We sell self-build flying kits by catalogue to first-person-view (FPV) pilots, flying clubs and school drone groups.
We need a 3-inch FPV quadcopter frame supplied with its electronics, camera and antenna; the pilot adds motors, propellers, receiver and battery, about 100 g in all.

1. Motor diagonal 132 mm, with the motors on a true square. The 76.2 mm propellers run at least 8 mm above the motor seats and must clear everything by 2.5 mm.
2. Seats for 11xx motors, about 14 mm across: four M2 holes on a 9 mm circle, of which three screws are enough, and 4 mm relief for the shaft clip.
3. Electronics for motor control, flight control and live 5.8 GHz video, from a four-cell 14.8 V pack. Each motor draws up to 8 A in full-throttle bursts.
4. Pilots must be able to fit other makers' boards, with M2 holes on a 20 mm or a 16 mm square.
5. Carry our stock 14 mm nano camera (M2 side threads), protected in a crash, with tilt set by hand from 15 to 50 degrees upward.
6. Carry our stock antenna: head 11 mm across and 17 mm long, 1.8 mm lead, U.FL plug.
7. The battery is held by a 15 mm strap.
8. Each motor seat takes 2.5 N of thrust, and 85 N upward in a hard landing on that seat alone.
9. No more than 50 g as supplied.
10. Ships assembled in a carton 130 x 130 x 50 mm inside.
11. The pilot solders motor and battery leads, and plugs in a USB cable, without taking anything apart.
12. Flown outdoors in dry weather, in air up to 45 °C.
13. 3,000 a year. Making cost no more than 75 US dollars, electronics included, with tooling spread over two years.

**Design reasoning**

**What the loads ask for**

Thrust is the small load: 2.5 N on each seat. The hard landing is 34 times that. Craft and pilot's parts weigh about 140 g, so 85 N means 85 / 0.14 = 607 m/s². At that rate, 11 g of camera, antenna and cover pull with about 7 N and the boards with 6 N. The arms are therefore the structural problem; everything above them needs only secure, light fixing.

A 132 mm diagonal puts the motors 93.3 mm apart, leaving 17.1 mm between neighbouring propeller discs. The tight places are in the middle, where camera and antenna must pass between the discs.

**One plate, not bolted arms**

Separate arms could be replaced singly. But an overlap of 15 x 10 mm at each root adds about 3.1 g, and eight M2 screws with steel nuts add 4 g. The product is estimated at 40 to 45 g, so that could take it past 50 g. I cut arms and centre as one plate.

Woven glass-epoxy is cheaper sheet, and it is drilled and routed by the same process as the circuit boards. It also doesn't conduct under the solder joints. But it breaks at roughly 350 MPa, too near to what the hard landing asks. Carbon laminate breaks at roughly 600 MPa along its fibres, and is stiffer and about 3 g lighter at this thickness. The plate is therefore carbon, 3.2 mm stock, with the weave laid along the arms.

The arms are 8.0 to 8.4 mm wide, widest at the root. The motor axis is 42 mm from there, and with the 0.5 mm top chamfer the section modulus is 13.9 mm³. The hard landing gives 85 x 42 / 13.9 = 257 MPa; thrust gives 8 MPa. Arms 2 mm slimmer would save about 1.7 g and keep plate out of the propeller wash, but their 10.4 mm³ would take 343 MPa in the landing: in glass-epoxy, no margin. The root corner raises the local stress, so drop tests must prove it.

Carbon conducts, so two strips of 0.2 mm glass-epoxy sheet are glued to the plate under the solder joints, one ahead of the foot spacers and one behind.

Each pad has three of the four motor holes, because the fourth would fall on the pad's outer edge. A hook reaches 11.5 mm from the motor axis on the outward diagonal, 4.5 mm beyond the motor, and takes knocks before the motor does.

**Three boards on one set of screws**

The three circuits need about 2,100 mm² of board. A single board would be 46 mm square, with its corners under the propellers. Stacked, they keep to the middle:

- speed controller, 1.6 mm thick, 4 mm above the plate
- flight controller, 1.2 mm thick, at 10.6 mm
- video transmitter, 1 mm thick, at 16.8 mm

The 5 mm spacing comes from the plug-in links. A 3.4 mm socket and a 1 mm header bar leave 0.6 mm free, so the aluminium spacers set the distance and not the plugs. Four M2 x 26 screws run through the stack. Each is tightened into a threaded nylon foot spacer first, which makes it a stud; the boards then drop on from above. Rubber rings under the lock nuts keep the clamping gentle.

The plate has both hole squares. They leave a web of only 0.7 mm between neighbouring holes, but the stack loads are small.

The motor tabs stand 3.2 mm outside the boards above. The USB mouth overhangs the roots of some left-hand tabs, so there the iron comes from the side. The battery holes are 13.6 mm apart, behind the upper boards and either side of the cover, open from above.

The strap crosses the plate's waist under the lowest board, between foot spacers 16 mm apart face to face. The pack hangs below. Boards on the 16 mm square bring the spacers to 12 mm apart, too close for the strap, so the plate has two slots of 16 x 2.5 mm between them. There the strap is threaded before the boards go on.

**A soft nose for the camera**

A thermoformed polycarbonate shell would be light, but it can crack and would need separate camera brackets. A moulded thermoplastic polyurethane (TPU) canopy gives way and springs back, and holds camera and antenna itself. Printing takes about an hour apiece, or 3,000 machine hours a year, so a mould suits the cost limit better. The mould parts left and right on the ridge, a core leaves downward, and slides form the window and screw seats.

The camera swings on two M2 screws through the cheeks. Their heads draw 0.3 mm into the TPU, whose spring makes the friction brake. The camera's 3.4 g, even if all of it sat at the lens front 9 mm out, needs 0.3 mN m at rest and 19 mN m at the hard landing's 607 m/s²; the clamp should give about 50 mN m, to be tested, also after the TPU has relaxed in the heat. Wedges inside the cheeks stop the case at 10 and 55 degrees. The plate's nose reaches about 36.5 mm ahead of the middle and the lens at most 35.1 mm, so with the craft level, a pole between the propellers meets the plate before the lens. Pitched 25 degrees nose-down in flight, the lens leads the plate by over 3 mm, and only the window's soft rim can shield it.

Two M2 bolts hold the foot. Two 15 mm aluminium posts carry the rear ears behind the stack.

**Where the antenna goes**

Upright on the canopy's top, the antenna would make the craft 41 + 17 = 58 mm tall, too much for the carton. Instead it leans aft at 40 degrees from a tube at the canopy's tail, and its head passes the rear discs by 3.2 mm. The tube is slit underneath, so the lead is laid in sideways, and a cable tie closes it. The upper half of the lead's spare turn lies inside the tall fin.

**Building and servicing it**

1. Glue the two insulating strips to the plate, and screw the posts to it with threadlocker.
2. Fit the stack screws and foot spacers, then boards and spacers in turn, then rings and nuts.
3. Screw the camera into the canopy separately.
4. Plug both leads into the open stack.
5. Lower the canopy and fit two post screws and two nose bolts.
6. Press the antenna into its tube and close the tie.

For service, cut the tie, draw the antenna out, and undo the upper post screws and the nose bolts. The canopy then lies beside the frame on the camera's 60 mm lead.

**Check against the brief**

1. Diagonal and clearance: met. 132 mm; 3.0 mm beside the canopy and 2.8 mm above the nose nuts.
2. Motor seats: met, with three screws and a 4 mm relief.
3. Electronics: to be tested. The speed controller loses an estimated 4.6 W at full load and would overheat in still air; it lies about 9 mm outside the propeller discs, and relies on the air of flight and short bursts. A propeller jammed in a crash allows neither, so the speed controller cuts off a motor that stalls, until the pilot disarms, and turns all four down when its board passes 100 °C; the tests must include a jammed propeller. Its supply planes should bear about 28 A steadily, so the 32 A of full throttle is for bursts only. Radio output and harmonics must be measured on the first boards.
4. Other boards: met, both hole squares.
5. Camera: tilt met, 10 to 55 degrees. Crash protection isn't shown: the window rim's reach past the lens must be worked out for nose-down flight, the rim lengthened if it falls short, and the result crash-tested.
6. Antenna: met.
7. Strap: met with boards on the 20 mm square. On the 16 mm square the strap passes through the plate's two slots; its hold across the screw heads below is to be tested.
8. Thrust: met, 8 MPa. Hard landing: not fully shown. The plain arm takes 257 MPa against roughly 600, a factor of 2.3 before the corner's effect. That effect must be worked out, and so must the waist, which the strap slots and stack holes together cut to about 15 mm and which bends at 45 degrees to the weave; either is widened if too weak. Drop tests must still prove the corner.
9. Mass: met, 40 to 45 g by estimate.
10. Carton: met, about 113 x 110 x 41 mm.
11. Soldering and USB: met.
12. Dry weather: met; the stack is open, for cooling, and must stay dry. Running at 45 °C: to be tested, with item 3.
13. Cost: not costed, so not shown to be met. The moulded canopy and bought fasteners serve it; the carbon plate works against it. Plate, boards and canopy mould must be quoted before release.

The canopy's cheeks are about 3.3 mm thick at the stops and may show slight sink marks.

design.py (build123d, millimetres) builds the pieces and their assembly, and ends with product, the parts list, where each made piece names the folder of its shop programs. Its other words: bodies: what moves as one, the first standing still; joins: how the copies of a body hold; joints: a tree, each at 0 in the pose drawn; holds_by: the pair that keeps a setting, or hand, or load; flexible: thin and springy; stops: copies that meet at the end of a range; cables: drawn only; order: each copy with the way it comes from, and how far; show: about six seconds of the product at work; in_place: wound, tied or threaded where it sits; yearly: how many are made in a year; spec: the ratings, loads, sizes and flows of such a product. Part 1 of 2:

FILE: design.py
"""3-inch FPV quadcopter frame, 132 mm, with its board stack, camera and antenna.

The nose points to -y and the craft's left to +x. The motor pads are bare: motors, propellers, receiver and battery are the pilot's.
The 76 mm propellers pass the canopy by 3 mm; the front ones run over its foot and nuts, so they sit 8 mm or more above the plate.
"""
import functools
import math

from build123d import *


UP = (Align.CENTER, Align.CENTER, Align.MIN)
DOWN = (Align.CENTER, Align.CENTER, Align.MAX)

# ---- Plate. Outlines are corners (x, y, radius) of the left half.
WHEELBASE = 132
MOTOR_XY = WHEELBASE / 2 * math.cos(math.radians(45))  # a true X
PLATE_T = 3.2
PLATE_CHAMFER = 0.5
MOTOR_CIRCLE = 9  # 11xx motor seat: M2 on a 9 mm circle
MOTOR_BORE = 4  # frees the shaft's clip
M2_HOLE = 2.1
POST_HOLE = 2.6
STACK_PITCH = 20  # 20 x 20 M2 stack
SMALL_STACK_PITCH = 16  # 16 x 16 M2 stack
STRAP_SLOT_X, STRAP_SLOT_L, STRAP_SLOT_W = 4, 16, 2.5  # the battery strap's way when the boards stand on the small square
NOSE_X, NOSE_Y = 12, -30
POST_X, POST_Y = 6.2, 24.8
NOSE_TIP = (0, -36.5, 3)
NOSE = [(6.6, -34.7, 1.2), (8.9, -38, 1.2), (10.7, -33.6, 1.2), (13.3, -33, 1), (15.3, -29.6, 3), (12.5, -24.4, 1.8), (14.3, -22.2, 1.5)]
ARM = [(12.7, 9.2, 2), (44.5, 39.2, 11), (50.6, 39.6, 1), (52.7, 44.4, 6), (56.1, 46.3, 2), (57.1, 51.4, 8), (54.1, 55.9, 1),
       (52.2, 52, 2.5), (45.3, 51.3, 18), (38.9, 48.2, 2.5), (37.5, 43.6, 7)]  # root, shoulder, hook and heel of a rear arm
WAIST = [(11.5, 7.6, 1.5)]  # takes a 15 mm battery strap
TAIL = [(13.1, 21.1, 2.5), (9.9, 22.4, 2), (9.3, 27.6, 3), (5, 28.4, 3)]
TAIL_NOTCH = (0, 25, 5)
INSULATOR = [(13.1, 12.6, 0.5), (13.1, 10.5, 0.3), (17, 14.2, 1), (17, 20, 1)]  # strip under the rear solder joints, clear of the foot spacers; its twin lies in front
INSULATOR_T = 0.2

# ---- Fasteners
BUTTON_M2 = (2, 3.6, 1.3, 1.3)  # thread, head across, head high, key
BUTTON_M25 = (2.5, 4.7, 1.4, 1.5)  # ISO 7380
STACK_SCREW_L, NOSE_SCREW_L, CAMERA_SCREW_L, POST_SCREW_L = 26, 8, 4, 8
M2_PITCH, M25_PITCH = 0.4, 0.45
NUT_AF, NUT_HEX_H, NUT_H, NUT_CROWN_D = 4.5, 2.3, 3.5, 4.1
NYLON_D, NYLON_H, NUT_LIP = 3.3, 1, 0.2  # the crown is rolled over the ring
RING_CORD, RING_SQUEEZED = 1.2, 1
SQUEEZE = 0.3  # screw heads and nuts are drawn this far into the canopy, whose spring keeps them tight
DECK = BUTTON_M25[2] + PLATE_T  # top of the plate; the heights below count from it

# ---- Posts and stack
POST_D, POST_L, POST_CHAMFER = 4, 15, 0.2
POST_THREAD_L = 7
SPACER_D, SPACER_BORE, SPACER_L, SPACER_CHAMFER = 3.6, 2.1, 5, 0.1
FOOT_SPACER_AF, FOOT_SPACER_L = 4, 4  # threaded: it makes each stack screw a stud of the plate
ESC_T, FC_T, VTX_T = 1.6, 1.2, 1
ESC_Z = FOOT_SPACER_L
FC_Z = ESC_Z + ESC_T + SPACER_L
VTX_Z = FC_Z + FC_T + SPACER_L
STACK_TOP = VTX_Z + VTX_T
BOARD_HOLE = 2.2
ESC_X, ESC_Y, ESC_R = 14, 13.4, 1.4  # half sizes
TAB_PITCH, TAB_W, TAB_END, TAB_R, TAB_ROOT_R = 4, 2.2, 15.8, 0.4, 0.8  # three motor tabs to a corner
BATTERY_TAB = [(8.8, ESC_Y, TAB_ROOT_R), (8.8, 18.2, ESC_R), (4.5, 21.4, ESC_R)]  # carries the bulk capacitor and the surge clamp
BATTERY_HOLE, BATTERY_PITCH, BATTERY_Y = 2.1, 13.6, 15.8  # plated, for an XT30 pigtail; either side of the canopy, so that an iron reaches them from above
FC_HALF, BOARD_R = 12.6, 2.5
VTX_WAIST, VTX_EAR_Y = 10, 7.2

# ---- Sockets and plugs
USB_MOUTH, USB_Y = 13.8, -2.3
USB_W, USB_H, USB_L, USB_SHEET = 7.4, 2.4, 5, 0.25  # micro-B receptacle, 6.9 x 1.9 inside
USB_FLOOR_W, USB_FLARE = 5.6, 0.35
LINK_PITCH, LINK_PINS, LINK_W, LINK_PIN = 1.27, 4, 3.2, 0.4  # two-row stacking header
LINK_BAR_H, LINK_PIN_L, LINK_SOCKET_H = 1, 3, 3.4  # 0.6 short of bottoming, so the spacers alone set the boards apart
HEADER_SPAN, SOCKET_SPAN, LINK_TAIL_T = 5.5, 5.1, 0.2  # over their solder tails, which point to the sides
LOWER_LINK_AT, UPPER_LINK_AT = (0, -9.8), (-4.4, 9.8)  # the upper one stands beside the antenna socket
SH_SOCKET = (5, 4.2, 2.9)  # JST SH, three ways: wide, deep, high
SH_PLUG = (4, 4.5, 2)
SH_PITCH, SH_ENTERS = 1, 3
PLUG_GRIP = 0.04  # interference of the plugs in their sockets
CAMERA_SOCKET_X, CAMERA_SOCKET_Y = 3.3, -12  # its mouth on the flight controller: the plug's grip stands out of the stack
UFL_AT = (0, 9.9)  # U.FL socket
UFL_D, UFL_BASE, UFL_BASE_H, UFL_H = 2, 2.6, 0.35, 1.25
UFL_PLUG_D, UFL_PLUG_H, UFL_PLUG_L, UFL_AXIS = 2.8, 2.9, 4, 1.8
WIRE_D, COAX_D = 0.6, 1.8
COAX_LOOP_R = 3 * COAX_D  # the lead's spare length lies in a turn under the hood
FOLD_X, FOLD_Y, FOLD_Z, FOLD_R = -2.3, 3.5, 20.8, 2  # the camera's 60 mm lead lies folded over the transmitter, and lets the pod lie beside the frame

# ---- Camera, about its pivot: x across, y to its top, z along the lens
PIVOT_Y, PIVOT_Z = -24.6, 12.4
TILT, WINDOW_TILT = 25, 30  # upward: the camera as it is set, and the window round it
TILT_DOWN, TILT_UP = 10, 55  # on its stops
CAMERA_W = 14  # nano size, M2 side threads
CASE_BACK, CASE_FRONT, CASE_NOSE, CASE_NOSE_W, CASE_R = -2, 2.2, 4, 11, 0.8
CAMERA_THREAD_L, SENSOR_BOARD_T = 2.6, 1
LENS_THREAD = 8  # M8 lens mount
LOCK_RING_D, LOCK_RING_H, LOCK_RING_RIBS = 10.6, 1.2, 36
LENS_D, LENS_HEAD_H, LENS_FRONT = 10.8, 3, 9
GLASS_D, GLASS_SEAT, PUPIL_D = 9.6, 0.8, 3.2
CAMERA_SOCKET_TOP = 6.5

# ---- Canopy. A rib is a section: ridge y, z; shoulder x and its drop under the ridge; skirt x, y, z; belly of the flank.
HOOD = [(-34.5, 0, 7.8, 1, 9, -24.4, 0, 0.5),
        (-34.9, 7, 7.8, 1.5, 9.1, -22.6, 5.8, 0.6),
        (-34.6, 14, 7.8, 1.8, 9.2, -20.8, 11.2, 0.7),
        (-32.4, 20.8, 7.8, 1.8, 9.2, -18.8, 16.2, 0.7),
        (-28.2, 25.8, 7.6, 1.8, 9.1, -16.2, 20.3, 0.7),
        (-22.5, 28.8, 7.1, 1.8, 8.9, -12.6, 23.2, 0.7),
        (-16, 31.2, 5.5, 1.8, 8.3, -8.5, 24.6, 0.8),
        (-9, 33.5, 3, 0.9, 7.3, -4, 24.9, 0.8),
        (-2, 35.1, 2, 0.5, 6.3, 1, 24.7, 0.6),
        (5, 35.9, 1.5, 0.3, 5.6, 5.8, 24, 0.3),
        (12, 36.3, 1.1, 0.3, 5.1, 10, 22.6, 0),
        (18.5, 36.3, 0.9, 0.2, 4.4, 13.2, 21.2, -0.1),
        (23.8, 36.2, 0.8, 0.2, 3.4, 15.2, 20.7, -0.1),
        (26.8, 35.9, 0.5, 0.2, 1.2, 16.6, 20.7, 0)]
BOOM = [(8, 31, 1, 0.4, 4.4, 8, 24.4, 0.3),
        (14, 30.2, 1.2, 0.6, 4.2, 14, 21.4, 0.4),
        (19.5, 27.4, 1.5, 0.8, 3.7, 19.5, 18.8, 0.4),
        (25, 23.8, 1.6, 0.8, 3.1, 25, 18.2, 0.4),
        (29, 21.4, 1.4, 0.6, 2.6, 29, 18, 0.3),
        (33, 20.2, 0.8, 0.4, 1.6, 33, 18.2, 0.2)]  # runs from under the fin down to the antenna tube
ROOM = [(-33.1, -1, 6.4, 0.8, 6.6, -22.8, -1, 0),
        (-32.9, 6.8, 6.3, 1.1, 6.5, -21.1, 5.6, 0),
        (-32.6, 13.7, 6.2, 1.3, 6.4, -19.3, 10.9, 0),
        (-30.8, 20.1, 6.1, 1.3, 6.3, -17.4, 15.7, 0),
        (-26.8, 25, 6, 1.3, 6.4, -14.8, 19.6, 0.1),
        (-21.3, 27.8, 5.6, 1.3, 6.7, -11.3, 22.4, 0.3),
        (-14.9, 30.1, 4.2, 1.4, 6.8, -7.4, 23.5, 0.6),
        (-8.2, 32, 2, 0.7, 6.2, -3.3, 23.6, 0.6),
        (-1.4, 32.8, 1.1, 0.4, 5.2, 1.4, 23.3, 0.4),
        (5.3, 32, 0.9, 0.3, 4.4, 6, 22.4, 0.3),
        (11.5, 29.6, 0.9, 0.3, 3.7, 11.5, 20.3, 0.3),
        (17.5, 26.4, 0.9, 0.4, 3, 17.5, 16.8, 0.3),
        (23.5, 22.9, 0.9, 0.4, 2.4, 23.5, 15, 0.3),
        (29.4, 19.5, 1, 0.4, 2, 29.4, 14, 0.3)]  # the hollow inside
FIN_POCKET_Y, FIN_POCKET = 12.5, [(23, 14, 2.8), (33, 13, 1)]  # cores the fin out: z, length, width
WING = [(9.5, 23.3, 24.4, 21.2), (15, 19.6, 22.6, 18.8), (21, 16.7, 21.7, 17.7), (27, 16.4, 20.8, 17.5), (32.5, 17.2, 19.8, 17)]  # y, underside, top at the middle, top at WING_SPAN
WING_SPAN = 10.5
EAR = [(4.3, 10, 0), (5.1, 20.4, 4), (9.7, 22.5, 3), (9.2, 27, 3), (2.8, 29, 4), (1.8, 32.2, 0)]
EAR_BOSS_D, EAR_SEAT, EAR_SEAT_D, EAR_RIM_R = 4.8, 18, 5, 0.6
FOOT_T, FOOT_RIM_R, FOOT_BLEND_R = 2, 0.4, 0.5
FOOT_TIP = (0, -35.2, 25)
FOOT = [(7.4, -34.2, 20), (14.6, -32.6, 2.4), (14.8, -27, 2.4)]
BAY_R, BAY_HALF = 7.9, 7.2  # the recess in each cheek that the camera swings in
CHEEK_X, CHEEK_BOSS_D = 9.2, 4
STOP_H = 1.4  # the stops stand this far in from the cheeks, just clear of the case's nose
WINDOW = [(3.2, -9, 13.3, 10.9), (4.9, -12.4, 13.6, 11), (6.5, -12.6, 13.7, 11.9), (14, -13.2, 14.6, 12.4)]  # out from the pivot: bottom, top, width
LIP_R, LIP_PROUD, LIP_WIDTH = 0.9, 0.45, 13.2
SEAM_W, SEAM_H, SEAM_SPAN = 0.3, 0.1, (0.52, 0.99)  # its ends, as shares of the ridge from the nose to the fin's tip
TUBE_Y, TUBE_Z, TUBE_RISE = 37, 20.2, 25  # its mouth
TUBE_D, TUBE_BORE, TUBE_L, TUBE_RIM_R = 4.8, 2.7, 7.5, 0.3
TUBE_SLIT = 2  # along its underside: the mould's core strips out through it, the lead is laid in through it, and the tie draws it in
DRAFT = 1

# ---- Antenna and its tie
ANTENNA_RISE, ANTENNA_BEND_R = 40, 3
SLEEVE_D = 3  # shrink sleeve on the lead, gripped by the tube
FERRULE_H, NECK_D, NECK_H, FLARE_H = 1.4, 4.8, 1.6, 2
CAP_D, CAP_H, CAP_WALL, CAP_R = 10.8, 12, 0.6, 0.8
ELEMENT_D, ELEMENT_T, ELEMENT_Z = 9, 0.6, (6, 10, 14)  # three printed discs on the feed
TIE_AT, TIE_W, TIE_T, TIE_BITE = 3, 1.9, 0.8, 0.25
TIE_HEAD = (3.6, 3.6, 3)  # under the tube


def rising(angle, toward=1):
    """A direction in the middle plane: aft (1) or ahead (-1), and up by angle."""
    return Vector(0, toward * math.cos(math.radians(angle)), math.sin(math.radians(angle)))


CAMERA = Plane((0, PIVOT_Y, PIVOT_Z), x_dir=(1, 0, 0), z_dir=rising(TILT, -1))
OUTLOOK = Plane(CAMERA.origin, x_dir=(1, 0, 0), z_dir=rising(WINDOW_TILT, -1))
TUBE = Plane((0, TUBE_Y, TUBE_Z), x_dir=(-1, 0, 0), z_dir=rising(TUBE_RISE))
ANTENNA_BEND = Pos(0, ANTENNA_BEND_R) * Rot(TUBE_RISE - ANTENNA_RISE, 0, 0) * Pos(0, -ANTENNA_BEND_R)  # from the tube's mouth to the ferrule
SIDES = (1, -1)
QUARTERS = [(1, -1), (1, 1), (-1, 1), (-1, -1)]
STACK_HOLES = [(sx * STACK_PITCH / 2, sy * STACK_PITCH / 2) for sx, sy in QUARTERS]
SMALL_STACK_HOLES = [(sx * SMALL_STACK_PITCH / 2, sy * SMALL_STACK_PITCH / 2) for sx, sy in QUARTERS]
MOTORS = [(sx * MOTOR_XY, sy * MOTOR_XY) for sx, sy in QUARTERS]
MOTOR_HOLES = [(x + dx * MOTOR_CIRCLE / 2, y - math.copysign(dy * MOTOR_CIRCLE / 2, y)) for x, y in MOTORS for dx, dy in ((-1, 0), (0, 1), (1, 0))]
NOSE_HOLES = [(side * NOSE_X, NOSE_Y) for side in SIDES]
POST_HOLES = [(side * POST_X, POST_Y) for side in SIDES]
TAB_Y = [(k + 0.5) * TAB_PITCH for k in range(3)]


# ---- Outlines
def across(corners):
    """The same corners on the right side, in the order that closes the outline."""
    return [(-x, y, r) for x, y, r in corners[::-1]]


def ahead(corners):
    """The same corners mirrored to the front."""
    return [(x, -y, r) for x, y, r in corners[::-1]]


def outline(corners):
    """A sketch of straight edges and rounded corners."""
    with BuildSketch(mode=Mode.PRIVATE) as shape:
        with BuildLine():
            FilletPolyline([c[:2] for c in corners], radius=[c[2] for c in corners], close=True)
        make_face()
    return shape.sketch


def plate_corners():
    half = NOSE + ahead(WAIST + ARM) + WAIST + ARM + TAIL
    return [NOSE_TIP, *half, TAIL_NOTCH, *across(half)]


def esc_corners():
    tabs = [c for y in TAB_Y for c in ((ESC_X, y - TAB_W / 2, TAB_ROOT_R), (TAB_END, y - TAB_W / 2, TAB_R), (TAB_END, y + TAB_W / 2, TAB_R), (ESC_X, y + TAB_W / 2, TAB_ROOT_R))]
    side = [*tabs, (ESC_X, ESC_Y, ESC_R)]
    half = ahead(side) + side + BATTERY_TAB
    return half + across(half)


def fc_corners():
    return [(sx * FC_HALF, sy * FC_HALF, BOARD_R) for sx, sy in QUARTERS]


def vtx_corners():
    ear = [(VTX_WAIST, VTX_EAR_Y - 0.4, 1), (FC_HALF, VTX_EAR_Y + 0.6, 2), (FC_HALF, FC_HALF, BOARD_R)]
    half = ahead(ear) + ear
    return half + across(half)


# ---- Plate
def make_plate():
    with BuildPart() as plate:
        extrude(outline(plate_corners()), amount=PLATE_T, dir=(0, 0, 1))
        with BuildSketch():
            with Locations([(side * STRAP_SLOT_X, 0) for side in SIDES]):
                SlotOverall(STRAP_SLOT_L, STRAP_SLOT_W, rotation=90)
        extrude(amount=PLATE_T, mode=Mode.SUBTRACT)
        chamfer(plate.faces().sort_by(Axis.Z)[-1].edges(), PLATE_CHAMFER)
        with Locations(MOTORS):
            Hole(MOTOR_BORE / 2)
        with Locations(MOTOR_HOLES + STACK_HOLES + SMALL_STACK_HOLES + NOSE_HOLES):
            Hole(M2_HOLE / 2)
        with Locations(POST_HOLES):
            Hole(POST_HOLE / 2)
    return plate.part


def make_insulator():
    """Keeps solder and bare wire ends off the carbon."""
    with BuildPart() as strip:
        extrude(outline(INSULATOR + across(INSULATOR)), amount=INSULATOR_T, dir=(0, 0, 1))
    return strip.part


# ---- Canopy
def rib(ridge_y, ridge_z, shoulder_x, drop, skirt_x, skirt_y, skirt_z, belly):
    """One section: a low crown, two round shoulders and two flanks, closed straight across the skirt."""
    ridge = Vector(0, ridge_y, ridge_z)
    down = Vector(0, skirt_y, skirt_z) - ridge
    crown, shoulder, skirt = Vector(shoulder_x / 2, 0), Vector(shoulder_x, drop), Vector(skirt_x, down.length)
    flank = Vector((shoulder_x + skirt_x) / 2 + belly, drop + (down.length - drop) / 3)
    upper = shoulder + (crown - shoulder) * 0.3
    lower = shoulder + (flank - shoulder).normalized() * (upper - shoulder).length
    left, right = ([ridge + down.normalized() * p.Y + Vector(side * p.X, 0, 0) for p in (crown, upper, shoulder, lower, flank, skirt)] for side in SIDES)
    curves = [(right[1], right[0], left[0], left[1]), left[1:4], left[3:], (left[5], right[5]), right[:2:-1], right[3:0:-1]]
    return Face(Wire([Edge.make_bezier(*points) for points in curves]))


def faired(ribs):
    """The ribs with one more between each two, on curves that never overshoot them."""
    rates = [[v - u for u, v in zip(a, b)] for a, b in zip(ribs, ribs[1:])]
    slopes = [rates[0], *([2 * p * q / (p + q) if p * q > 0 else 0 for p, q in zip(a, b)] for a, b in zip(rates, rates[1:])), rates[-1]]
    between = [[(a + b) / 2 + (p - q) / 8 for a, b, p, q in zip(ribs[k], ribs[k + 1], slopes[k], slopes[k + 1])] for k in range(len(rates))]
    return [row for pair in zip(ribs, between) for row in pair] + [ribs[-1]]


def lofted(ribs):
    with BuildPart(mode=Mode.PRIVATE) as body:
        loft([rib(*row) for row in faired(ribs)])
    return body.part


def canopy_wing():
    """Both ears: a low roof, trimmed to their plan and arched underneath."""
    with BuildPart(mode=Mode.PRIVATE) as wing:
        loft([Face(Wire.make_polygon([(0, y, top), (WING_SPAN, y, tip), (WING_SPAN, y, 0), (-WING_SPAN, y, 0), (-WING_SPAN, y, tip)])) for y, _, top, tip in WING])
        extrude(outline(EAR + across(EAR)), amount=2 * POST_L, dir=(0, 0, 1), mode=Mode.INTERSECT)
        fillet([edge for edge in wing.edges() if all(v.Z > POST_L and abs(v.X) > 1 for v in edge.vertices())], EAR_RIM_R)
        with BuildSketch(Plane.YZ):
            with BuildLine():
                arch = Spline([(y, underside) for y, underside, _, _ in WING])
                Polyline(arch @ 1, (WING[-1][0], -1), (WING[0][0], -1), arch @ 0)
            make_face()
        extrude(amount=WING_SPAN, both=True, mode=Mode.SUBTRACT)
    return wing.part


def canopy_foot():
    with BuildPart(mode=Mode.PRIVATE) as foot:
        extrude(outline([FOOT_TIP, *FOOT, *across(FOOT)]), amount=FOOT_T, dir=(0, 0, 1))
        fillet(foot.faces().sort_by(Axis.Z)[-1].edges(), FOOT_RIM_R)
    return foot.part


def canopy_tube():
    with BuildPart(mode=Mode.PRIVATE) as tube:
        with BuildSketch(TUBE):
            Circle(TUBE_D / 2)
        extrude(amount=-TUBE_L)
        fillet(tube.faces().sort_by(Axis(TUBE.origin, TUBE.z_dir))[-1].edges(), TUBE_RIM_R)
    return tube.part


def canopy_lip(hood):
    """The bead round the top of the window; its ends sink into the cheeks."""
    centre = WINDOW[2][2] - WINDOW[2][3] / 2
    bow = [(LIP_WIDTH / 2 * math.cos(math.radians(a)), centre + LIP_WIDTH / 2 * math.sin(math.radians(a)), LIP_PROUD) for a in range(0, 181, 30)]
    leg = [(LIP_WIDTH / 2, centre * share, proud) for share, proud in ((-0.8, -0.2), (-0.2, LIP_PROUD / 2), (0.4, LIP_PROUD))]
    points = []
    for x, y, proud in leg + bow + across(leg):
        spot, normal = max(hood.find_intersection_points(Axis(OUTLOOK.from_local_coords((x, y, 0)), OUTLOOK.z_dir)), key=lambda hit: hit[0].dot(OUTLOOK.z_dir))
        points.append(spot + normal * (proud - LIP_R))
    with BuildPart(mode=Mode.PRIVATE) as lip:
        with BuildLine():
            path = Spline(points)
        with BuildSketch(Plane(path @ 0, x_dir=(path % 0).cross(OUTLOOK.z_dir).cross(path % 0) * -1, z_dir=path % 0)):
            Circle(LIP_R)
        sweep(path=path)
    return lip.part


def canopy_seam(hood):
    """The fine line that the mould's two halves leave along the ridge."""
    ridge = section(hood, Plane.YZ, mode=Mode.PRIVATE).edges().sort_by(SortBy.LENGTH)[-1]
    stations = sorted(ridge.positions([k / 40 for k in range(41)]), key=lambda spot: spot.Y + spot.Z)
    with BuildPart(mode=Mode.PRIVATE) as seam:
        with BuildLine():
            path = Spline(stations).trim(*SEAM_SPAN)
        with BuildSketch(Plane(path @ 0, x_dir=(-1, 0, 0), z_dir=path % 0)):
            Polygon((SEAM_W, -SEAM_H), (0, SEAM_H), (-SEAM_W, -SEAM_H), align=None)
        sweep(path=path)
    return seam.part


@functools.cache
def canopy_skin():
    """The outside as one solid: hood with fin, boom, ears, antenna tube, foot and bosses."""
    hood = lofted(HOOD)
    with BuildPart(mode=Mode.PRIVATE) as skin:
        add([hood, canopy_foot()])
        fillet(skin.edges().filter_by(GeomType.BSPLINE).filter_by_position(Axis.Z, FOOT_T - 0.01, FOOT_T + 0.01), FOOT_BLEND_R)
        add([canopy_lip(hood), canopy_seam(hood)])
        add(lofted(BOOM))
        add(canopy_wing())
        add(canopy_tube())
        with Locations([(x, y, POST_L) for x, y in POST_HOLES]):
            Cylinder(EAR_BOSS_D / 2, (EAR_SEAT - POST_L) * 0.75, align=UP)
        with Locations((0, PIVOT_Y, PIVOT_Z)):
            Cylinder(CHEEK_BOSS_D / 2, 2 * CHEEK_X, rotation=(0, 90, 0))
    return skin.part


def drafted(width, length):
    """An upright block of this section at the pivot, narrowing upward as the mould's core does."""
    lean = math.tan(math.radians(DRAFT / 2))
    with BuildPart(mode=Mode.PRIVATE) as block:
        for z in (-PIVOT_Z - 3, 3 * BAY_R):
            with BuildSketch(Plane((0, PIVOT_Y, PIVOT_Z + z))):
                Rectangle(width - 2 * z * lean, length - 2 * z * lean)
        loft()
    return block.part


def canopy_stops():
    """A wedge on each cheek, up to the roof; the case's front lies against one flank or the other at the ends of its tilt"""
    with BuildPart(mode=Mode.PRIVATE) as stops:
        with BuildSketch(Plane.YZ):
            for tilt, mode in ((TILT_DOWN, Mode.ADD), (TILT_UP, Mode.INTERSECT)):
                with Locations(Pos(PIVOT_Y, PIVOT_Z) * Rot(0, 0, -tilt) * Pos(-CASE_FRONT, 0)):
                    Rectangle(2 * BAY_R, 4 * BAY_R, align=(Align.MAX, Align.CENTER), mode=mode)
        extrude(amount=CHEEK_X, both=True)
        add(drafted(CAMERA_W - 2 * STOP_H, 6 * BAY_R), mode=Mode.SUBTRACT)
    return stops.part


@functools.cache
def canopy_room():
    """The hollow, open downward, with flat cheeks for the camera."""
    with BuildPart(mode=Mode.PRIVATE) as room:
        with BuildSketch(Plane.YZ):
            with Locations((PIVOT_Y, PIVOT_Z)):
                Circle(BAY_R)
                Rectangle(2 * BAY_R, PIVOT_Z + 2, align=(Align.CENTER, Align.MAX))
        extrude(amount=CHEEK_X, both=True)
        add(drafted(CAMERA_W, 2 * BAY_HALF), mode=Mode.INTERSECT)
        add(lofted(ROOM))
        add(canopy_stops(), mode=Mode.SUBTRACT)
        for z, length, width in FIN_POCKET:
            with BuildSketch(Plane((0, FIN_POCKET_Y, z))):
                SlotOverall(length, width, rotation=90)
        loft()
    return room.part


@functools.cache
def canopy_window():
    """Flares outward, with a bevelled sill."""
    with BuildPart(mode=Mode.PRIVATE) as window:
        for along, bottom, top, width in WINDOW:
            with BuildSketch(OUTLOOK.offset(along)):
                with Locations((0, (bottom + top) / 2)):
                    SlotOverall(top - bottom, width, rotation=90)
        loft(ruled=True)
    return window.part


def canopy_bore():
    with BuildPart(mode=Mode.PRIVATE) as bore:
        with BuildSketch(TUBE):
            Circle(TUBE_BORE / 2)
            Rectangle(TUBE_SLIT, TUBE_D, align=(Align.CENTER, Align.MAX))
        extrude(amount=-TUBE_L - TUBE_BORE)
    return bore.part


def make_canopy():
    with BuildPart() as canopy:
        add(canopy_skin())
        add(canopy_room(), mode=Mode.SUBTRACT)
        add(canopy_window(), mode=Mode.SUBTRACT)
        with Locations([(x, y, EAR_SEAT) for x, y in POST_HOLES]):
            Cylinder(EAR_SEAT_D / 2, POST_L, align=UP, mode=Mode.SUBTRACT)
            Cylinder(POST_HOLE / 2, POST_L, mode=Mode.SUBTRACT)
        with Locations(NOSE_HOLES):
            Cylinder(M2_HOLE / 2, 3 * FOOT_T, mode=Mode.SUBTRACT)
        with Locations((0, PIVOT_Y, PIVOT_Z)):
            Cylinder(M2_HOLE / 2, 3 * CHEEK_X, rotation=(0, 90, 0), mode=Mode.SUBTRACT)
        add(canopy_bore(), mode=Mode.SUBTRACT)
    return canopy.part


# ---- Turned pieces
def turned(points):
    """A sketch of the half section (radius, z), to be revolved about z."""
    with BuildSketch(mode=Mode.PRIVATE) as half:
        with BuildLine():
            Polyline(points, close=True)
        make_face()
    return Plane.XZ * half.sketch


def sleeve(outside, bore, length, edge):
    with BuildPart() as part:
        Cylinder(outside / 2, length, align=UP)
        chamfer(part.edges().filter_by(GeomType.CIRCLE), edge)
        Hole(bore / 2)
    return part.part


def make_post():
    core = BUTTON_M25[0] - M25_PITCH
    with BuildPart() as post:
        add(sleeve(POST_D, core, POST_L, POST_CHAMFER))
        with Locations((0, 0, POST_THREAD_L / 2), (0, 0, POST_L - POST_THREAD_L / 2)):
            Cylinder(BUTTON_M25[0] / 2, POST_THREAD_L, mode=Mode.SUBTRACT)
    return post.part


def make_stack_spacer():
    return sleeve(SPACER_D, SPACER_BORE, SPACER_L, SPACER_CHAMFER)


def make_foot_spacer():
    with BuildPart() as spacer:
        with BuildSketch():
            RegularPolygon(FOOT_SPACER_AF / 2, 6, major_radius=False)
        extrude(amount=FOOT_SPACER_L)
        Hole(BUTTON_M2[0] / 2)
    return spacer.part


# ---- Boards
def board(corners, thickness):
    with BuildPart() as part:
        extrude(outline(corners), amount=thickness, dir=(0, 0, 1))
        with Locations(STACK_HOLES):
            Hole(BOARD_HOLE / 2)
    return part.part


def make_speed_controller():
    with BuildPart() as part:
        add(board(esc_corners(), ESC_T))
        with Locations([(side * BATTERY_PITCH / 2, BATTERY_Y) for side in SIDES]):
            Hole(BATTERY_HOLE / 2)
    return part.part


def make_flight_controller():
    return board(fc_corners(), FC_T)


def make_video_transmitter():
    return board(vtx_corners(), VTX_T)


# ---- Bought fasteners
def button_screw(size, length):
    thread, head_d, head_h, key = size
    with BuildPart() as screw:
        with BuildSketch(Plane.XZ):
            with BuildLine():
                Polyline((key * 0.65, head_h), (0, head_h), (0, -length), (thread * 0.4, -length), (thread / 2, thread * 0.1 - length), (thread / 2, 0), (head_d / 2, 0), (head_d / 2, head_h / 5))
                RadiusArc((head_d / 2, head_h / 5), (key * 0.65, head_h), -head_d / 2)
            make_face()
        revolve(axis=Axis.Z)
        with BuildSketch(Plane.XY.offset(head_h)):
            RegularPolygon(key / 2, 6, major_radius=False)
        extrude(amount=-0.7 * head_h, mode=Mode.SUBTRACT)
    return screw.part


def make_stack_screw():
    return button_screw(BUTTON_M2, STACK_SCREW_L)


def make_nose_screw():
    return button_screw(BUTTON_M2, NOSE_SCREW_L)


def make_camera_screw():
    return button_screw(BUTTON_M2, CAMERA_SCREW_L)


def make_post_screw():
    return button_screw(BUTTON_M25, POST_SCREW_L)


def make_lock_nut():
    flat, corner, crown = NUT_AF / 2, NUT_AF * 0.6, NUT_CROWN_D / 2
    with BuildPart() as nut:
        revolve(turned([(0, 0), (flat, 0), (corner, 0.3), (corner, NUT_HEX_H - 0.3), (crown, NUT_HEX_H), (crown, NUT_H), (0, NUT_H)]), Axis.Z)
        fillet(nut.edges().sort_by(Axis.Z)[-1], (NUT_CROWN_D - NYLON_D) * 0.4)
        with BuildSketch():
            RegularPolygon(flat, 6, major_radius=False)
        extrude(amount=NUT_H, mode=Mode.INTERSECT)
        with Locations((0, 0, NUT_H)):
            CounterBoreHole(BUTTON_M2[0] / 2, NYLON_D / 2 - NUT_LIP / 2, NUT_LIP)
        with Locations((0, 0, NUT_H - NUT_LIP)):
            Cylinder(NYLON_D / 2, NYLON_H, align=DOWN, mode=Mode.SUBTRACT)
    return nut.part


def make_nut_insert():
    with BuildPart() as ring:
        with Locations((0, 0, NUT_H - NUT_LIP)):
            Cylinder(NYLON_D / 2, NYLON_H, align=DOWN)
        Hole(BUTTON_M2[0] / 2)
    return ring.part


def make_damping_ring():
    with BuildPart() as ring:
        Torus((BUTTON_M2[0] + RING_CORD) / 2, RING_CORD / 2)
    return ring.part


def make_cable_tie():
    inside = TUBE_D / 2 - TIE_BITE
    with BuildPart() as tie:
        Cylinder(inside + TIE_T, TIE_W)
        fillet(tie.edges().filter_by(GeomType.CIRCLE), TIE_T / 2)
        with Locations(Pos(0, -inside - TIE_BITE) * Rot(90, 0, 0)):
            Box(*TIE_HEAD, align=UP)
        Hole(inside)
    return tie.part


# ---- Sockets and plugs; each stands on its board's face
def usb_section(grow):
    """The micro-B shell's section, grown by so much all round."""
    top, floor = USB_W / 2 + grow, USB_FLOOR_W / 2 + grow / 2
    half = [(floor, -grow, 0.3), (top, USB_H * 0.4, 0.3), (top, USB_H + grow, 0.4)]
    return outline(half + across(half))


def make_usb_socket():
    """The mouth is at x = 0 and faces +x."""
    with BuildPart() as shell:
        extrude(Plane.YZ * usb_section(0), amount=USB_L, dir=(-1, 0, 0))
        for z, way, width in ((USB_H, 1, USB_W), (0, -1, USB_FLOOR_W)):  # the upper and the lower lip, bent out
            with BuildSketch(Plane.XZ):
                Polygon([(x, z + way * rise) for x, rise in ((-0.2, -USB_SHEET), (0, -USB_SHEET), (0.6, USB_FLARE - USB_SHEET), (0.5, USB_FLARE), (-0.2, 0))][::way], align=None)
            extrude(amount=width / 2 - 0.5, both=True)
        extrude(Plane.YZ * usb_section(-USB_SHEET), amount=USB_L - USB_SHEET, dir=(-1, 0, 0), mode=Mode.SUBTRACT)
        with Locations([(-USB_L * 0.45, side * USB_W / 3, USB_H) for side in SIDES]):  # windows for the plug's latches
            Box(1.3, 0.7, 3 * USB_SHEET, mode=Mode.SUBTRACT)
    return shell.part


def make_usb_tongue():
    with BuildPart() as tongue:
        extrude(Plane.YZ.offset(USB_SHEET - USB_L) * usb_section(-USB_SHEET), amount=USB_L / 4, dir=(1, 0, 0))
        with Locations((-USB_L / 2 - 0.3, 0, USB_H * 0.6)):
            Box(USB_L * 0.7, 5, 0.6)
    return tongue.part


def link_body(height, span):
    """The insulator, lying along y, with a solder tail to each side for each pair of contacts."""
    with BuildPart(mode=Mode.PRIVATE) as body:
        Box(LINK_W, LINK_PINS * LINK_PITCH, height, align=UP)
        with GridLocations(0, LINK_PITCH, 1, LINK_PINS):
            Box(span, LINK_PIN, LINK_TAIL_T, align=UP)
    return body.part


def make_link_header():
    with BuildPart() as header:
        add(link_body(LINK_BAR_H, HEADER_SPAN))
        with GridLocations(LINK_PITCH, LINK_PITCH, 2, LINK_PINS):
            Box(LINK_PIN, LINK_PIN, LINK_BAR_H + LINK_PIN_L, align=UP)
    return header.part


def make_link_socket():
    with BuildPart() as socket:
        add(link_body(LINK_SOCKET_H, SOCKET_SPAN))
        with Locations((0, 0, LINK_SOCKET_H)):
            with GridLocations(LINK_PITCH, LINK_PITCH, 2, LINK_PINS):
                Box(LINK_PIN, LINK_PIN + 0.1, LINK_PIN_L, align=DOWN, mode=Mode.SUBTRACT)
    return socket.part


def sh_plug_section(play):
    """The plug's section with its key, in the plane of the socket's mouth."""
    with BuildSketch(mode=Mode.PRIVATE) as section:
        with Locations((0, SH_SOCKET[2] / 2)):
            Rectangle(SH_PLUG[0] + play, SH_PLUG[2] + play)
        with Locations((0, (SH_SOCKET[2] + SH_PLUG[2]) / 2)):
            Rectangle(SH_PITCH + play, 0.3 + play)
    return Plane.XZ * section.sketch


def make_lead_socket():
    """The mouth is at y = 0 and faces -y."""
    with BuildPart() as socket:
        Box(*SH_SOCKET, align=(Align.CENTER, Align.MIN, Align.MIN))
        extrude(sh_plug_section(-PLUG_GRIP), amount=SH_ENTERS, dir=(0, 1, 0), mode=Mode.SUBTRACT)
    return socket.part


def make_lead_plug():
    with BuildPart() as plug:
        extrude(Pos(0, SH_ENTERS) * sh_plug_section(0), amount=SH_PLUG[1], dir=(0, -1, 0))
        with Locations((0, SH_ENTERS - SH_PLUG[1], SH_SOCKET[2] / 2)):  # grip
            Box(SH_SOCKET[0], 0.8, SH_PLUG[2], align=(Align.CENTER, Align.MIN, Align.CENTER))
    return plug.part


def make_antenna_socket():
    with BuildPart() as socket:
        Box(UFL_BASE, UFL_BASE, UFL_BASE_H, align=UP)
        Cylinder(UFL_D / 2, UFL_H, align=UP)
    return socket.part


def make_antenna_plug():
    """The lead leaves toward -y."""
    with BuildPart() as plug:
        with Locations((0, 0, UFL_BASE_H)):
            Cylinder(UFL_PLUG_D / 2, UFL_PLUG_H - UFL_BASE_H, align=UP)
        with Locations(Pos(0, 0, UFL_AXIS) * Rot(90, 0, 0)):
            Cylinder(COAX_D / 2 + 0.1, UFL_PLUG_L, align=UP)
        Cylinder((UFL_D - PLUG_GRIP) / 2, UFL_H, align=UP, mode=Mode.SUBTRACT)
    return plug.part


# ---- Camera
def make_camera_case():
    with BuildPart() as case:
        with BuildSketch(Plane.XY.offset(CASE_BACK)):
            RectangleRounded(CAMERA_W, CAMERA_W, CASE_R)
        extrude(amount=CASE_FRONT - CASE_BACK)
        for z, height in ((CASE_FRONT, CAMERA_W), (CASE_NOSE, CASE_NOSE_W)):
            with BuildSketch(Plane.XY.offset(z)):
                RectangleRounded(CASE_NOSE_W, height, CASE_R)
        loft()
        Hole(LENS_THREAD / 2)
        with Locations([Plane((side * CAMERA_W / 2, 0, 0), z_dir=(side, 0, 0)) for side in SIDES]):
            Hole(BUTTON_M2[0] / 2, CAMERA_THREAD_L)
    return case.part


def make_sensor_board():
    with BuildPart() as sensor:
        with BuildSketch(Plane.XY.offset(CASE_BACK)):
            RectangleRounded(CAMERA_W - 0.4, CAMERA_W - 0.4, CASE_R)
        extrude(amount=-SENSOR_BOARD_T)
        with Locations((0, 0, CASE_BACK)):  # 1/3 inch image sensor
            Box(5.6, 4.6, 0.7, align=UP)
    return sensor.part


def make_lens_barrel():
    neck, rim, head, seat = LENS_THREAD / 2, LENS_D / 2, LENS_FRONT - LENS_HEAD_H, LENS_FRONT - GLASS_SEAT
    with BuildPart() as barrel:
        revolve(turned([(PUPIL_D / 2, 0), (neck, 0), (neck, head - 0.6), (rim, head), (rim, LENS_FRONT - 0.3), (rim - 0.3, LENS_FRONT),
                        (GLASS_D / 2, LENS_FRONT), (GLASS_D / 2, seat), (PUPIL_D / 2, seat)]), Axis.Z)
    return barrel.part


def make_lens_glass():
    seat = LENS_FRONT - GLASS_SEAT
    with BuildPart() as glass:
        with BuildSketch(Plane.XZ):
            with BuildLine():
                Polyline((PUPIL_D / 2, LENS_FRONT), (PUPIL_D / 2, seat), (GLASS_D / 2, seat), (GLASS_D / 2, seat + GLASS_SEAT / 2))
                RadiusArc((GLASS_D / 2, seat + GLASS_SEAT / 2), (PUPIL_D / 2, LENS_FRONT), -2.5 * GLASS_D)
            make_face()
        revolve(axis=Axis.Z)
    return glass.part


def make_lens_pupil():
    with BuildPart() as pupil:
        Cylinder(PUPIL_D / 2, LENS_FRONT, align=UP)
        fillet(pupil.edges().sort_by(Axis.Z)[-1], GLASS_SEAT)
    return pupil.part


def make_lock_ring():
    with BuildPart() as ring:
        with BuildSketch(Plane.XY.offset(CASE_NOSE)):
            Circle(LOCK_RING_D / 2)
            with PolarLocations(LOCK_RING_D / 2, LOCK_RING_RIBS):
                Rectangle(0.4, 0.4, rotation=45, mode=Mode.SUBTRACT)
            Circle(LENS_THREAD / 2, mode=Mode.SUBTRACT)
        extrude(amount=LOCK_RING_H)
    return ring.part


# ---- Antenna. The stem has its origin in the tube's mouth; the head's pieces have theirs at the ferrule's tip.
def make_antenna_stem():
    with BuildPart() as stem:
        with BuildSketch():
            Circle(COAX_D / 2)
        revolve(axis=Axis((0, ANTENNA_BEND_R, 0), (-1, 0, 0)), revolution_arc=ANTENNA_RISE - TUBE_RISE)
        Cylinder(SLEEVE_D / 2, TUBE_L, align=DOWN)
    return stem.part


def make_antenna_ferrule():
    with BuildPart() as ferrule:
        Cone(COAX_D / 2 + 0.3, NECK_D / 2 - 0.2, FERRULE_H, align=UP)
    return ferrule.part


def make_antenna_base():
    neck, seam = FERRULE_H + NECK_H, FERRULE_H + NECK_H + FLARE_H
    with BuildPart() as base:
        with BuildSketch(Plane.XZ):
            with BuildLine():
                FilletPolyline((COAX_D / 2, FERRULE_H), (NECK_D / 2, FERRULE_H), (NECK_D / 2, neck), (CAP_D / 2, seam - 0.8), (CAP_D / 2, seam), radius=(0.2, 1.2, 0.8))
                Polyline((CAP_D / 2, seam), (COAX_D / 2, seam), (COAX_D / 2, FERRULE_H))
            make_face()
        revolve(axis=Axis.Z)
    return base.part


def make_antenna_cap():
    with BuildPart() as cap:
        with Locations((0, 0, FERRULE_H + NECK_H + FLARE_H)):
            Cylinder(CAP_D / 2, CAP_H, align=UP)
            fillet(cap.edges().sort_by(Axis.Z)[-1], CAP_R)
            chamfer(cap.edges().sort_by(Axis.Z)[0], 0.1)  # the seam
            Cylinder(CAP_D / 2 - CAP_WALL, CAP_H - CAP_WALL, align=UP, mode=Mode.SUBTRACT)
    return cap.part


def make_antenna_element():
    with BuildPart() as element:
        with Locations((0, 0, FERRULE_H)):
            Cylinder(COAX_D / 2, ELEMENT_Z[-1] - FERRULE_H, align=UP)
        with Locations([(0, 0, z) for z in ELEMENT_Z]):
            Cylinder(ELEMENT_D / 2, ELEMENT_T)
    return element.part

# ---- Places
ON_DECK = Pos(0, 0, DECK)
FROM_BELOW = Rot(180, 0, 0)
AT_CAMERA = ON_DECK * Location(CAMERA)
AT_TUBE = ON_DECK * Location(TUBE)
AT_ANTENNA = AT_TUBE * ANTENNA_BEND
AT_USB = Pos(USB_MOUTH, USB_Y, DECK + FC_Z + FC_T)
AT_UFL = Pos(*UFL_AT, DECK + STACK_TOP)
LINKS = [(*LOWER_LINK_AT, FC_Z), (*UPPER_LINK_AT, VTX_Z)]  # at the underside of the upper board
LEAD_ENDS = [AT_CAMERA * Pos(-CAMERA_SOCKET_X, CAMERA_SOCKET_TOP, CASE_BACK - SENSOR_BOARD_T) * Rot(180, 0, 0),
             Pos(CAMERA_SOCKET_X, CAMERA_SOCKET_Y, DECK + FC_Z + FC_T)]
STACK_NUTS = [Pos(x, y, DECK + STACK_TOP + RING_SQUEEZED) for x, y in STACK_HOLES]
NOSE_NUTS = [Pos(x, y, DECK + FOOT_T - SQUEEZE) * Rot(0, 0, 30) for x, y in NOSE_HOLES]

if __name__ == "__main__":
    post, spacer, foot_spacer, ring = make_post(), make_stack_spacer(), make_foot_spacer(), make_damping_ring()
    stack_screw, nose_screw, post_screw, camera_screw = make_stack_screw(), make_nose_screw(), make_post_screw(), make_camera_screw()
    nut, insert, insulator = make_lock_nut(), make_nut_insert(), make_insulator()
    header, socket, lead_socket, lead_plug = make_link_header(), make_link_socket(), make_lead_socket(), make_lead_plug()
    assembly = Compound(children=[
        Pos(0, 0, DECK - PLATE_T) * make_plate(),  # Plate-1
        *[ON_DECK * Rot(0, 0, turn) * insulator for turn in (0, 180)],  # Insulator
        ON_DECK * make_canopy(),  # Canopy-1
        *[Pos(x, y, DECK) * post for x, y in POST_HOLES],  # Post
        *[Pos(x, y, DECK - PLATE_T) * FROM_BELOW * post_screw for x, y in POST_HOLES],  # Post screw
        *[Pos(x, y, DECK + EAR_SEAT - SQUEEZE) * post_screw for x, y in POST_HOLES],  # Post screw
        *[Pos(x, y, DECK - PLATE_T) * FROM_BELOW * nose_screw for x, y in NOSE_HOLES],  # Nose screw
        *[place * nut for place in NOSE_NUTS],  # Nose nut
        *[place * insert for place in NOSE_NUTS],  # Nose nut insert
        *[Pos(x, y, DECK - PLATE_T) * FROM_BELOW * stack_screw for x, y in STACK_HOLES],  # Stack screw
        *[Pos(x, y, DECK) * foot_spacer for x, y in STACK_HOLES],  # Foot spacer
        *[Pos(x, y, DECK + z - SPACER_L) * spacer for z in (FC_Z, VTX_Z) for x, y in STACK_HOLES],  # Stack spacer
        *[Pos(x, y, DECK + STACK_TOP + RING_SQUEEZED / 2) * ring for x, y in STACK_HOLES],  # Damping ring
        *[place * nut for place in STACK_NUTS],  # Stack nut
        *[place * insert for place in STACK_NUTS],  # Stack nut insert
        Pos(0, 0, DECK + ESC_Z) * make_speed_controller(),  # Speed controller-1
        Pos(0, 0, DECK + FC_Z) * make_flight_controller(),  # Flight controller-1
        Pos(0, 0, DECK + VTX_Z) * make_video_transmitter(),  # Video transmitter-1
        *[Pos(x, y, DECK + z - SPACER_L) * socket for x, y, z in LINKS],  # Link socket
        *[Pos(x, y, DECK + z) * FROM_BELOW * header for x, y, z in LINKS],  # Link header
        AT_USB * make_usb_socket(),  # USB socket-1
        AT_USB * make_usb_tongue(),  # USB tongue-1
        *[place * lead_socket for place in LEAD_ENDS],  # Lead socket
        *[place * lead_plug for place in LEAD_ENDS],  # Lead plug
        AT_UFL * make_antenna_socket(),  # Antenna socket-1
        AT_UFL * make_antenna_plug(),  # Antenna plug-1
        AT_CAMERA * make_camera_case(),  # Camera case-1
        AT_CAMERA * make_sensor_board(),  # Sensor board-1
        AT_CAMERA * make_lens_barrel(),  # Lens barrel-1
        AT_CAMERA * make_lens_glass(),  # Lens glass-1
        AT_CAMERA * make_lens_pupil(),  # Lens pupil-1
        AT_CAMERA * make_lock_ring(),  # Lock ring-1
        *[AT_CAMERA * Pos(side * (CHEEK_X - SQUEEZE), 0, 0) * Rot(0, side * 90, 0) * camera_screw for side in SIDES],  # Camera screw
        AT_TUBE * make_antenna_stem(),  # Antenna stem-1
        AT_ANTENNA * make_antenna_ferrule(),  # Antenna ferrule-1
        AT_ANTENNA * make_antenna_base(),  # Antenna base-1
        AT_ANTENNA * make_antenna_cap(),  # Antenna cap-1
        AT_ANTENNA * make_antenna_element(),  # Antenna element-1
        AT_TUBE * Pos(0, 0, -TIE_AT) * Rot(0, 0, 20) * make_cable_tie(),  # Cable tie-1
    ])


def copies(name, count, first=1):
    return [f"{name}-{k}" for k in range(first, first + count)]


def m2(male, start, end):
    return {"male": male, "d": BUTTON_M2[0], "pitch": M2_PITCH, "from": start, "to": end}


def m2_screw(length, finish, grams):
    return {"bought": f"button head socket screw M2x{length}", "material": "steel", "finish": finish, "grams": grams, "threads": [m2(True, [0, 0, 0], [0, 0, -length])]}


def spot(place, point):
    return list((place * Pos(point)).position)


def heading(place, way):
    return list((place * Pos(way)).position - place.position)


def camera_wire(way, finish):
    """One of the three wires, -1, 0 or 1: up from the camera's plug, aft under the hood, back over the transmitter and down into the flight controller's."""
    tail = (way * SH_PITCH, SH_ENTERS - SH_PLUG[1], SH_SOCKET[2] / 2)
    x, y, z = spot(LEAD_ENDS[1], (-tail[0], *tail[1:]))
    fold_x, lower, upper = FOLD_X + tail[0], DECK + FOLD_Z, DECK + FOLD_Z + 2 * FOLD_R
    crossing = Vector(x - fold_x, y - FOLD_Y)  # with half a twist
    return {"d": WIRE_D, "finish": finish, "through": [
        ["camera", spot(LEAD_ENDS[0], tail), heading(LEAD_ENDS[0], (0, -1, 0))],
        ["frame", [fold_x, -STACK_PITCH / 2, upper], AFT],
        ["frame", [fold_x, FOLD_Y, upper], AFT],
        ["frame", [fold_x, FOLD_Y + FOLD_R, lower + FOLD_R], BELOW],
        ["frame", [fold_x, FOLD_Y, lower], AHEAD],
        ["frame", list(Vector(fold_x, FOLD_Y, lower + tail[0]) + crossing / 2), list((crossing + Vector(crossing.X / 2, 0)).normalized())],
        ["frame", [x, y, lower], AHEAD],
        ["frame", [x, y - FOLD_R, lower - FOLD_R], BELOW],
        ["frame", [x, y - FOLD_R, z + FOLD_R], BELOW],
        ["frame", [x, y, z], AFT]]}


def coax_turn(angle):
    """A point of the coaxial lead's spare turn, so many degrees on from the plug, and the way toward the plug."""
    place = AT_UFL * Pos(0, -UFL_PLUG_L, UFL_AXIS + COAX_LOOP_R) * Rot(-angle, 0, 0)
    return ["frame", spot(place, (0, 0, -COAX_LOOP_R)), heading(place, AFT)]


PACK_VOLTS, THRUST = 14.8, 2.5  # four cells; newtons from each 3-inch propeller
LANDING = 85  # newtons on one motor pad in a hard landing
CAMERA_UNIT = "nano FPV camera 14 x 14 with brass M2 side threads, 1200 TVL, 5 V 0.5 W"
ANTENNA_UNIT = "lollipop antenna 5.8 GHz RHCP with U.FL lead"
USB_UNIT = "USB micro-B socket, surface mount"
CAMERA_PARTS = ["Camera case-1", "Sensor board-1", "Lens barrel-1", "Lens glass-1", "Lens pupil-1", "Lock ring-1"]
ANTENNA_PARTS = ["Antenna stem-1", "Antenna ferrule-1", "Antenna base-1", "Antenna cap-1", "Antenna element-1"]
ABOVE, BELOW, AHEAD, AFT = [0, 0, 1], [0, 0, -1], [0, -1, 0], [0, 1, 0]

product = {
    "name": "3-inch FPV quadcopter frame, 132 mm, with stack, camera and antenna",
    "yearly": 3000,
    "pieces": {
        "Plate": {"folder": "plate", "material": "CFRP", "finish": "#24292c plastic"},
        "Insulator": {"folder": "insulator", "material": "FR4", "finish": "#c8b45a plastic"},
        "Canopy": {"folder": "canopy", "material": "TPU", "finish": "#ff2f62 plastic"},
        "Post": {"folder": "post", "material": "aluminium 7075-T6", "finish": "#55555f anodised aluminium"},
        "Stack spacer": {"folder": "stack_spacer", "material": "aluminium 6061-T6", "finish": "#c4104a anodised aluminium"},
        "Speed controller": {"folder": "speed_controller", "material": "FR4", "finish": "#4a1a63 plastic"},
        "Flight controller": {"folder": "flight_controller", "material": "FR4", "finish": "#4a1a63 plastic"},
        "Video transmitter": {"folder": "video_transmitter", "material": "FR4", "finish": "#4a1a63 plastic"},
        "Post screw": {"bought": f"ISO7380 M2.5x{POST_SCREW_L}", "finish": "blackened steel"},
        "Stack screw": m2_screw(STACK_SCREW_L, "stainless steel", 0.55),
        "Nose screw": m2_screw(NOSE_SCREW_L, "blackened steel", 0.22),
        "Camera screw": m2_screw(CAMERA_SCREW_L, "blackened steel", 0.14),
        "Nose nut": {"bought": "nylon-insert lock nut M2, steel", "material": "steel", "finish": "blackened steel", "grams": 0.28, "threads": [m2(False, [0, 0, 0], [0, 0, NUT_H - NYLON_H - NUT_LIP])]},
        "Nose nut insert": {"bought": "nylon-insert lock nut M2, steel", "material": "PA6", "finish": "#77777a plastic", "grams": 0.01},
        "Stack nut": {"bought": "nylon-insert lock nut M2, aluminium", "material": "aluminium", "finish": "#c4104a anodised aluminium", "grams": 0.1, "threads": [m2(False, [0, 0, 0], [0, 0, NUT_H - NYLON_H - NUT_LIP])]},
        "Stack nut insert": {"bought": "nylon-insert lock nut M2, aluminium", "material": "PA6", "finish": "#d8a0b8 plastic", "grams": 0.01},
        "Foot spacer": {"bought": f"hexagon spacer M2 x {FOOT_SPACER_L}, threaded through, {FOOT_SPACER_AF} across flats, nylon", "material": "PA6", "finish": "black plastic", "grams": 0.05,
                        "threads": [m2(False, [0, 0, 0], [0, 0, FOOT_SPACER_L])]},
        "Damping ring": {"bought": f"ORING 2x{RING_CORD}", "finish": "black rubber"},
        "Link socket": {"bought": "pin socket 2x4, 1.27 mm pitch, surface mount, 1 A a pin", "material": "PBT-GF30", "finish": "black plastic", "grams": 0.09},
        "Link header": {"bought": "pin header 2x4, 1.27 mm pitch, surface mount, 1 A a pin", "material": "PBT-GF30", "finish": "black plastic", "grams": 0.08},
        "USB socket": {"bought": USB_UNIT, "material": "stainless steel", "finish": "stainless steel", "grams": 0.2},
        "USB tongue": {"bought": USB_UNIT, "material": "PBT-GF30", "finish": "black plastic", "grams": 0.04},
        "Lead socket": {"bought": "JST SH socket, 3 ways, side entry", "material": "PA6", "finish": "white plastic", "grams": 0.06},
        "Lead plug": {"bought": "JST SH plug, 3 ways, keyed", "material": "PBT-GF30", "finish": "white plastic", "grams": 0.05},
        "Antenna socket": {"bought": "U.FL coaxial socket, surface mount", "material": "brass", "finish": "gold", "grams": 0.02},
        "Antenna plug": {"bought": "U.FL coaxial plug", "material": "brass", "finish": "gold", "grams": 0.08},
        "Camera case": {"bought": CAMERA_UNIT, "material": "ABS", "finish": "#3a1238 plastic", "grams": 0.9,
                        "threads": [m2(False, [side * CAMERA_W / 2, 0, 0], [side * (CAMERA_W / 2 - CAMERA_THREAD_L), 0, 0]) for side in SIDES]},
        "Sensor board": {"bought": CAMERA_UNIT, "material": "FR4", "finish": "#2a1030 plastic", "grams": 0.7},
        "Lens barrel": {"bought": CAMERA_UNIT, "material": "aluminium", "finish": "#2b2742 anodised aluminium", "grams": 1.2},
        "Lens glass": {"bought": CAMERA_UNIT, "material": "glass", "finish": "#1d2150 glossy plastic", "grams": 0.15},
        "Lens pupil": {"bought": CAMERA_UNIT, "material": "glass", "finish": "#120c20 glossy plastic", "grams": 0.2},
        "Lock ring": {"bought": CAMERA_UNIT, "material": "aluminium", "finish": "#101014 anodised aluminium", "grams": 0.12},
        "Antenna stem": {"bought": ANTENNA_UNIT, "material": "PVC", "finish": "black plastic", "grams": 0.4},
        "Antenna ferrule": {"bought": ANTENNA_UNIT, "material": "brass", "finish": "brass", "grams": 0.12},
        "Antenna base": {"bought": ANTENNA_UNIT, "material": "PC", "finish": "#e4fa3c plastic", "grams": 0.25},
        "Antenna cap": {"bought": ANTENNA_UNIT, "material": "PC", "finish": "#e4fa3c plastic", "grams": 0.4},
        "Antenna element": {"bought": ANTENNA_UNIT, "material": "FR4", "finish": "copper", "grams": 0.6},
        "Cable tie": {"bought": "cable tie 1.9 x 80, nylon", "material": "PA6", "finish": "black plastic", "grams": 0.05, "flexible": True},
    },
    "bodies": {"frame": ["Plate-1"], "camera": CAMERA_PARTS + ["Lead socket-1", "Lead plug-1"] + copies("Camera screw", 2)},
    "joins": [
        ["Insulator-1", "Plate-1", "glue"], ["Insulator-2", "Plate-1", "glue"],
        ["Link socket-1", "Speed controller-1", "solder"], ["Link header-1", "Flight controller-1", "solder"],
        ["Link socket-2", "Flight controller-1", "solder"], ["Link header-2", "Video transmitter-1", "solder"],
        ["USB socket-1", "Flight controller-1", "solder"], ["Antenna socket-1", "Video transmitter-1", "solder"],
        ["Lead socket-1", "Sensor board-1", "solder"], ["Lead socket-2", "Flight controller-1", "solder"],
        ["Lead plug-1", "Lead socket-1", "press"], ["Lead plug-2", "Lead socket-2", "press"], ["Antenna plug-1", "Antenna socket-1", "press"],
        ["Antenna stem-1", "Canopy-1", "press"], ["Cable tie-1", "Canopy-1", "tie"],
        ["Post screw-1", "Post-1", "glue"], ["Post screw-2", "Post-2", "glue"],  # medium threadlocker, which a key undoes
    ],
    "joints": [{"name": "camera tilt", "type": "hinge", "on": "frame", "moves": "camera", "at": [0, PIVOT_Y, DECK + PIVOT_Z], "axis": [-1, 0, 0],
                "range": [TILT_DOWN - TILT, TILT_UP - TILT], "holds_by": ["Camera screw-1", "Canopy-1"]}],  # both cheeks clamp alike
    "stops": [{"joint": "camera tilt", "at": TILT_DOWN - TILT, "between": ["Camera case-1", "Canopy-1"]},
              {"joint": "camera tilt", "at": TILT_UP - TILT, "between": ["Camera case-1", "Canopy-1"]}],
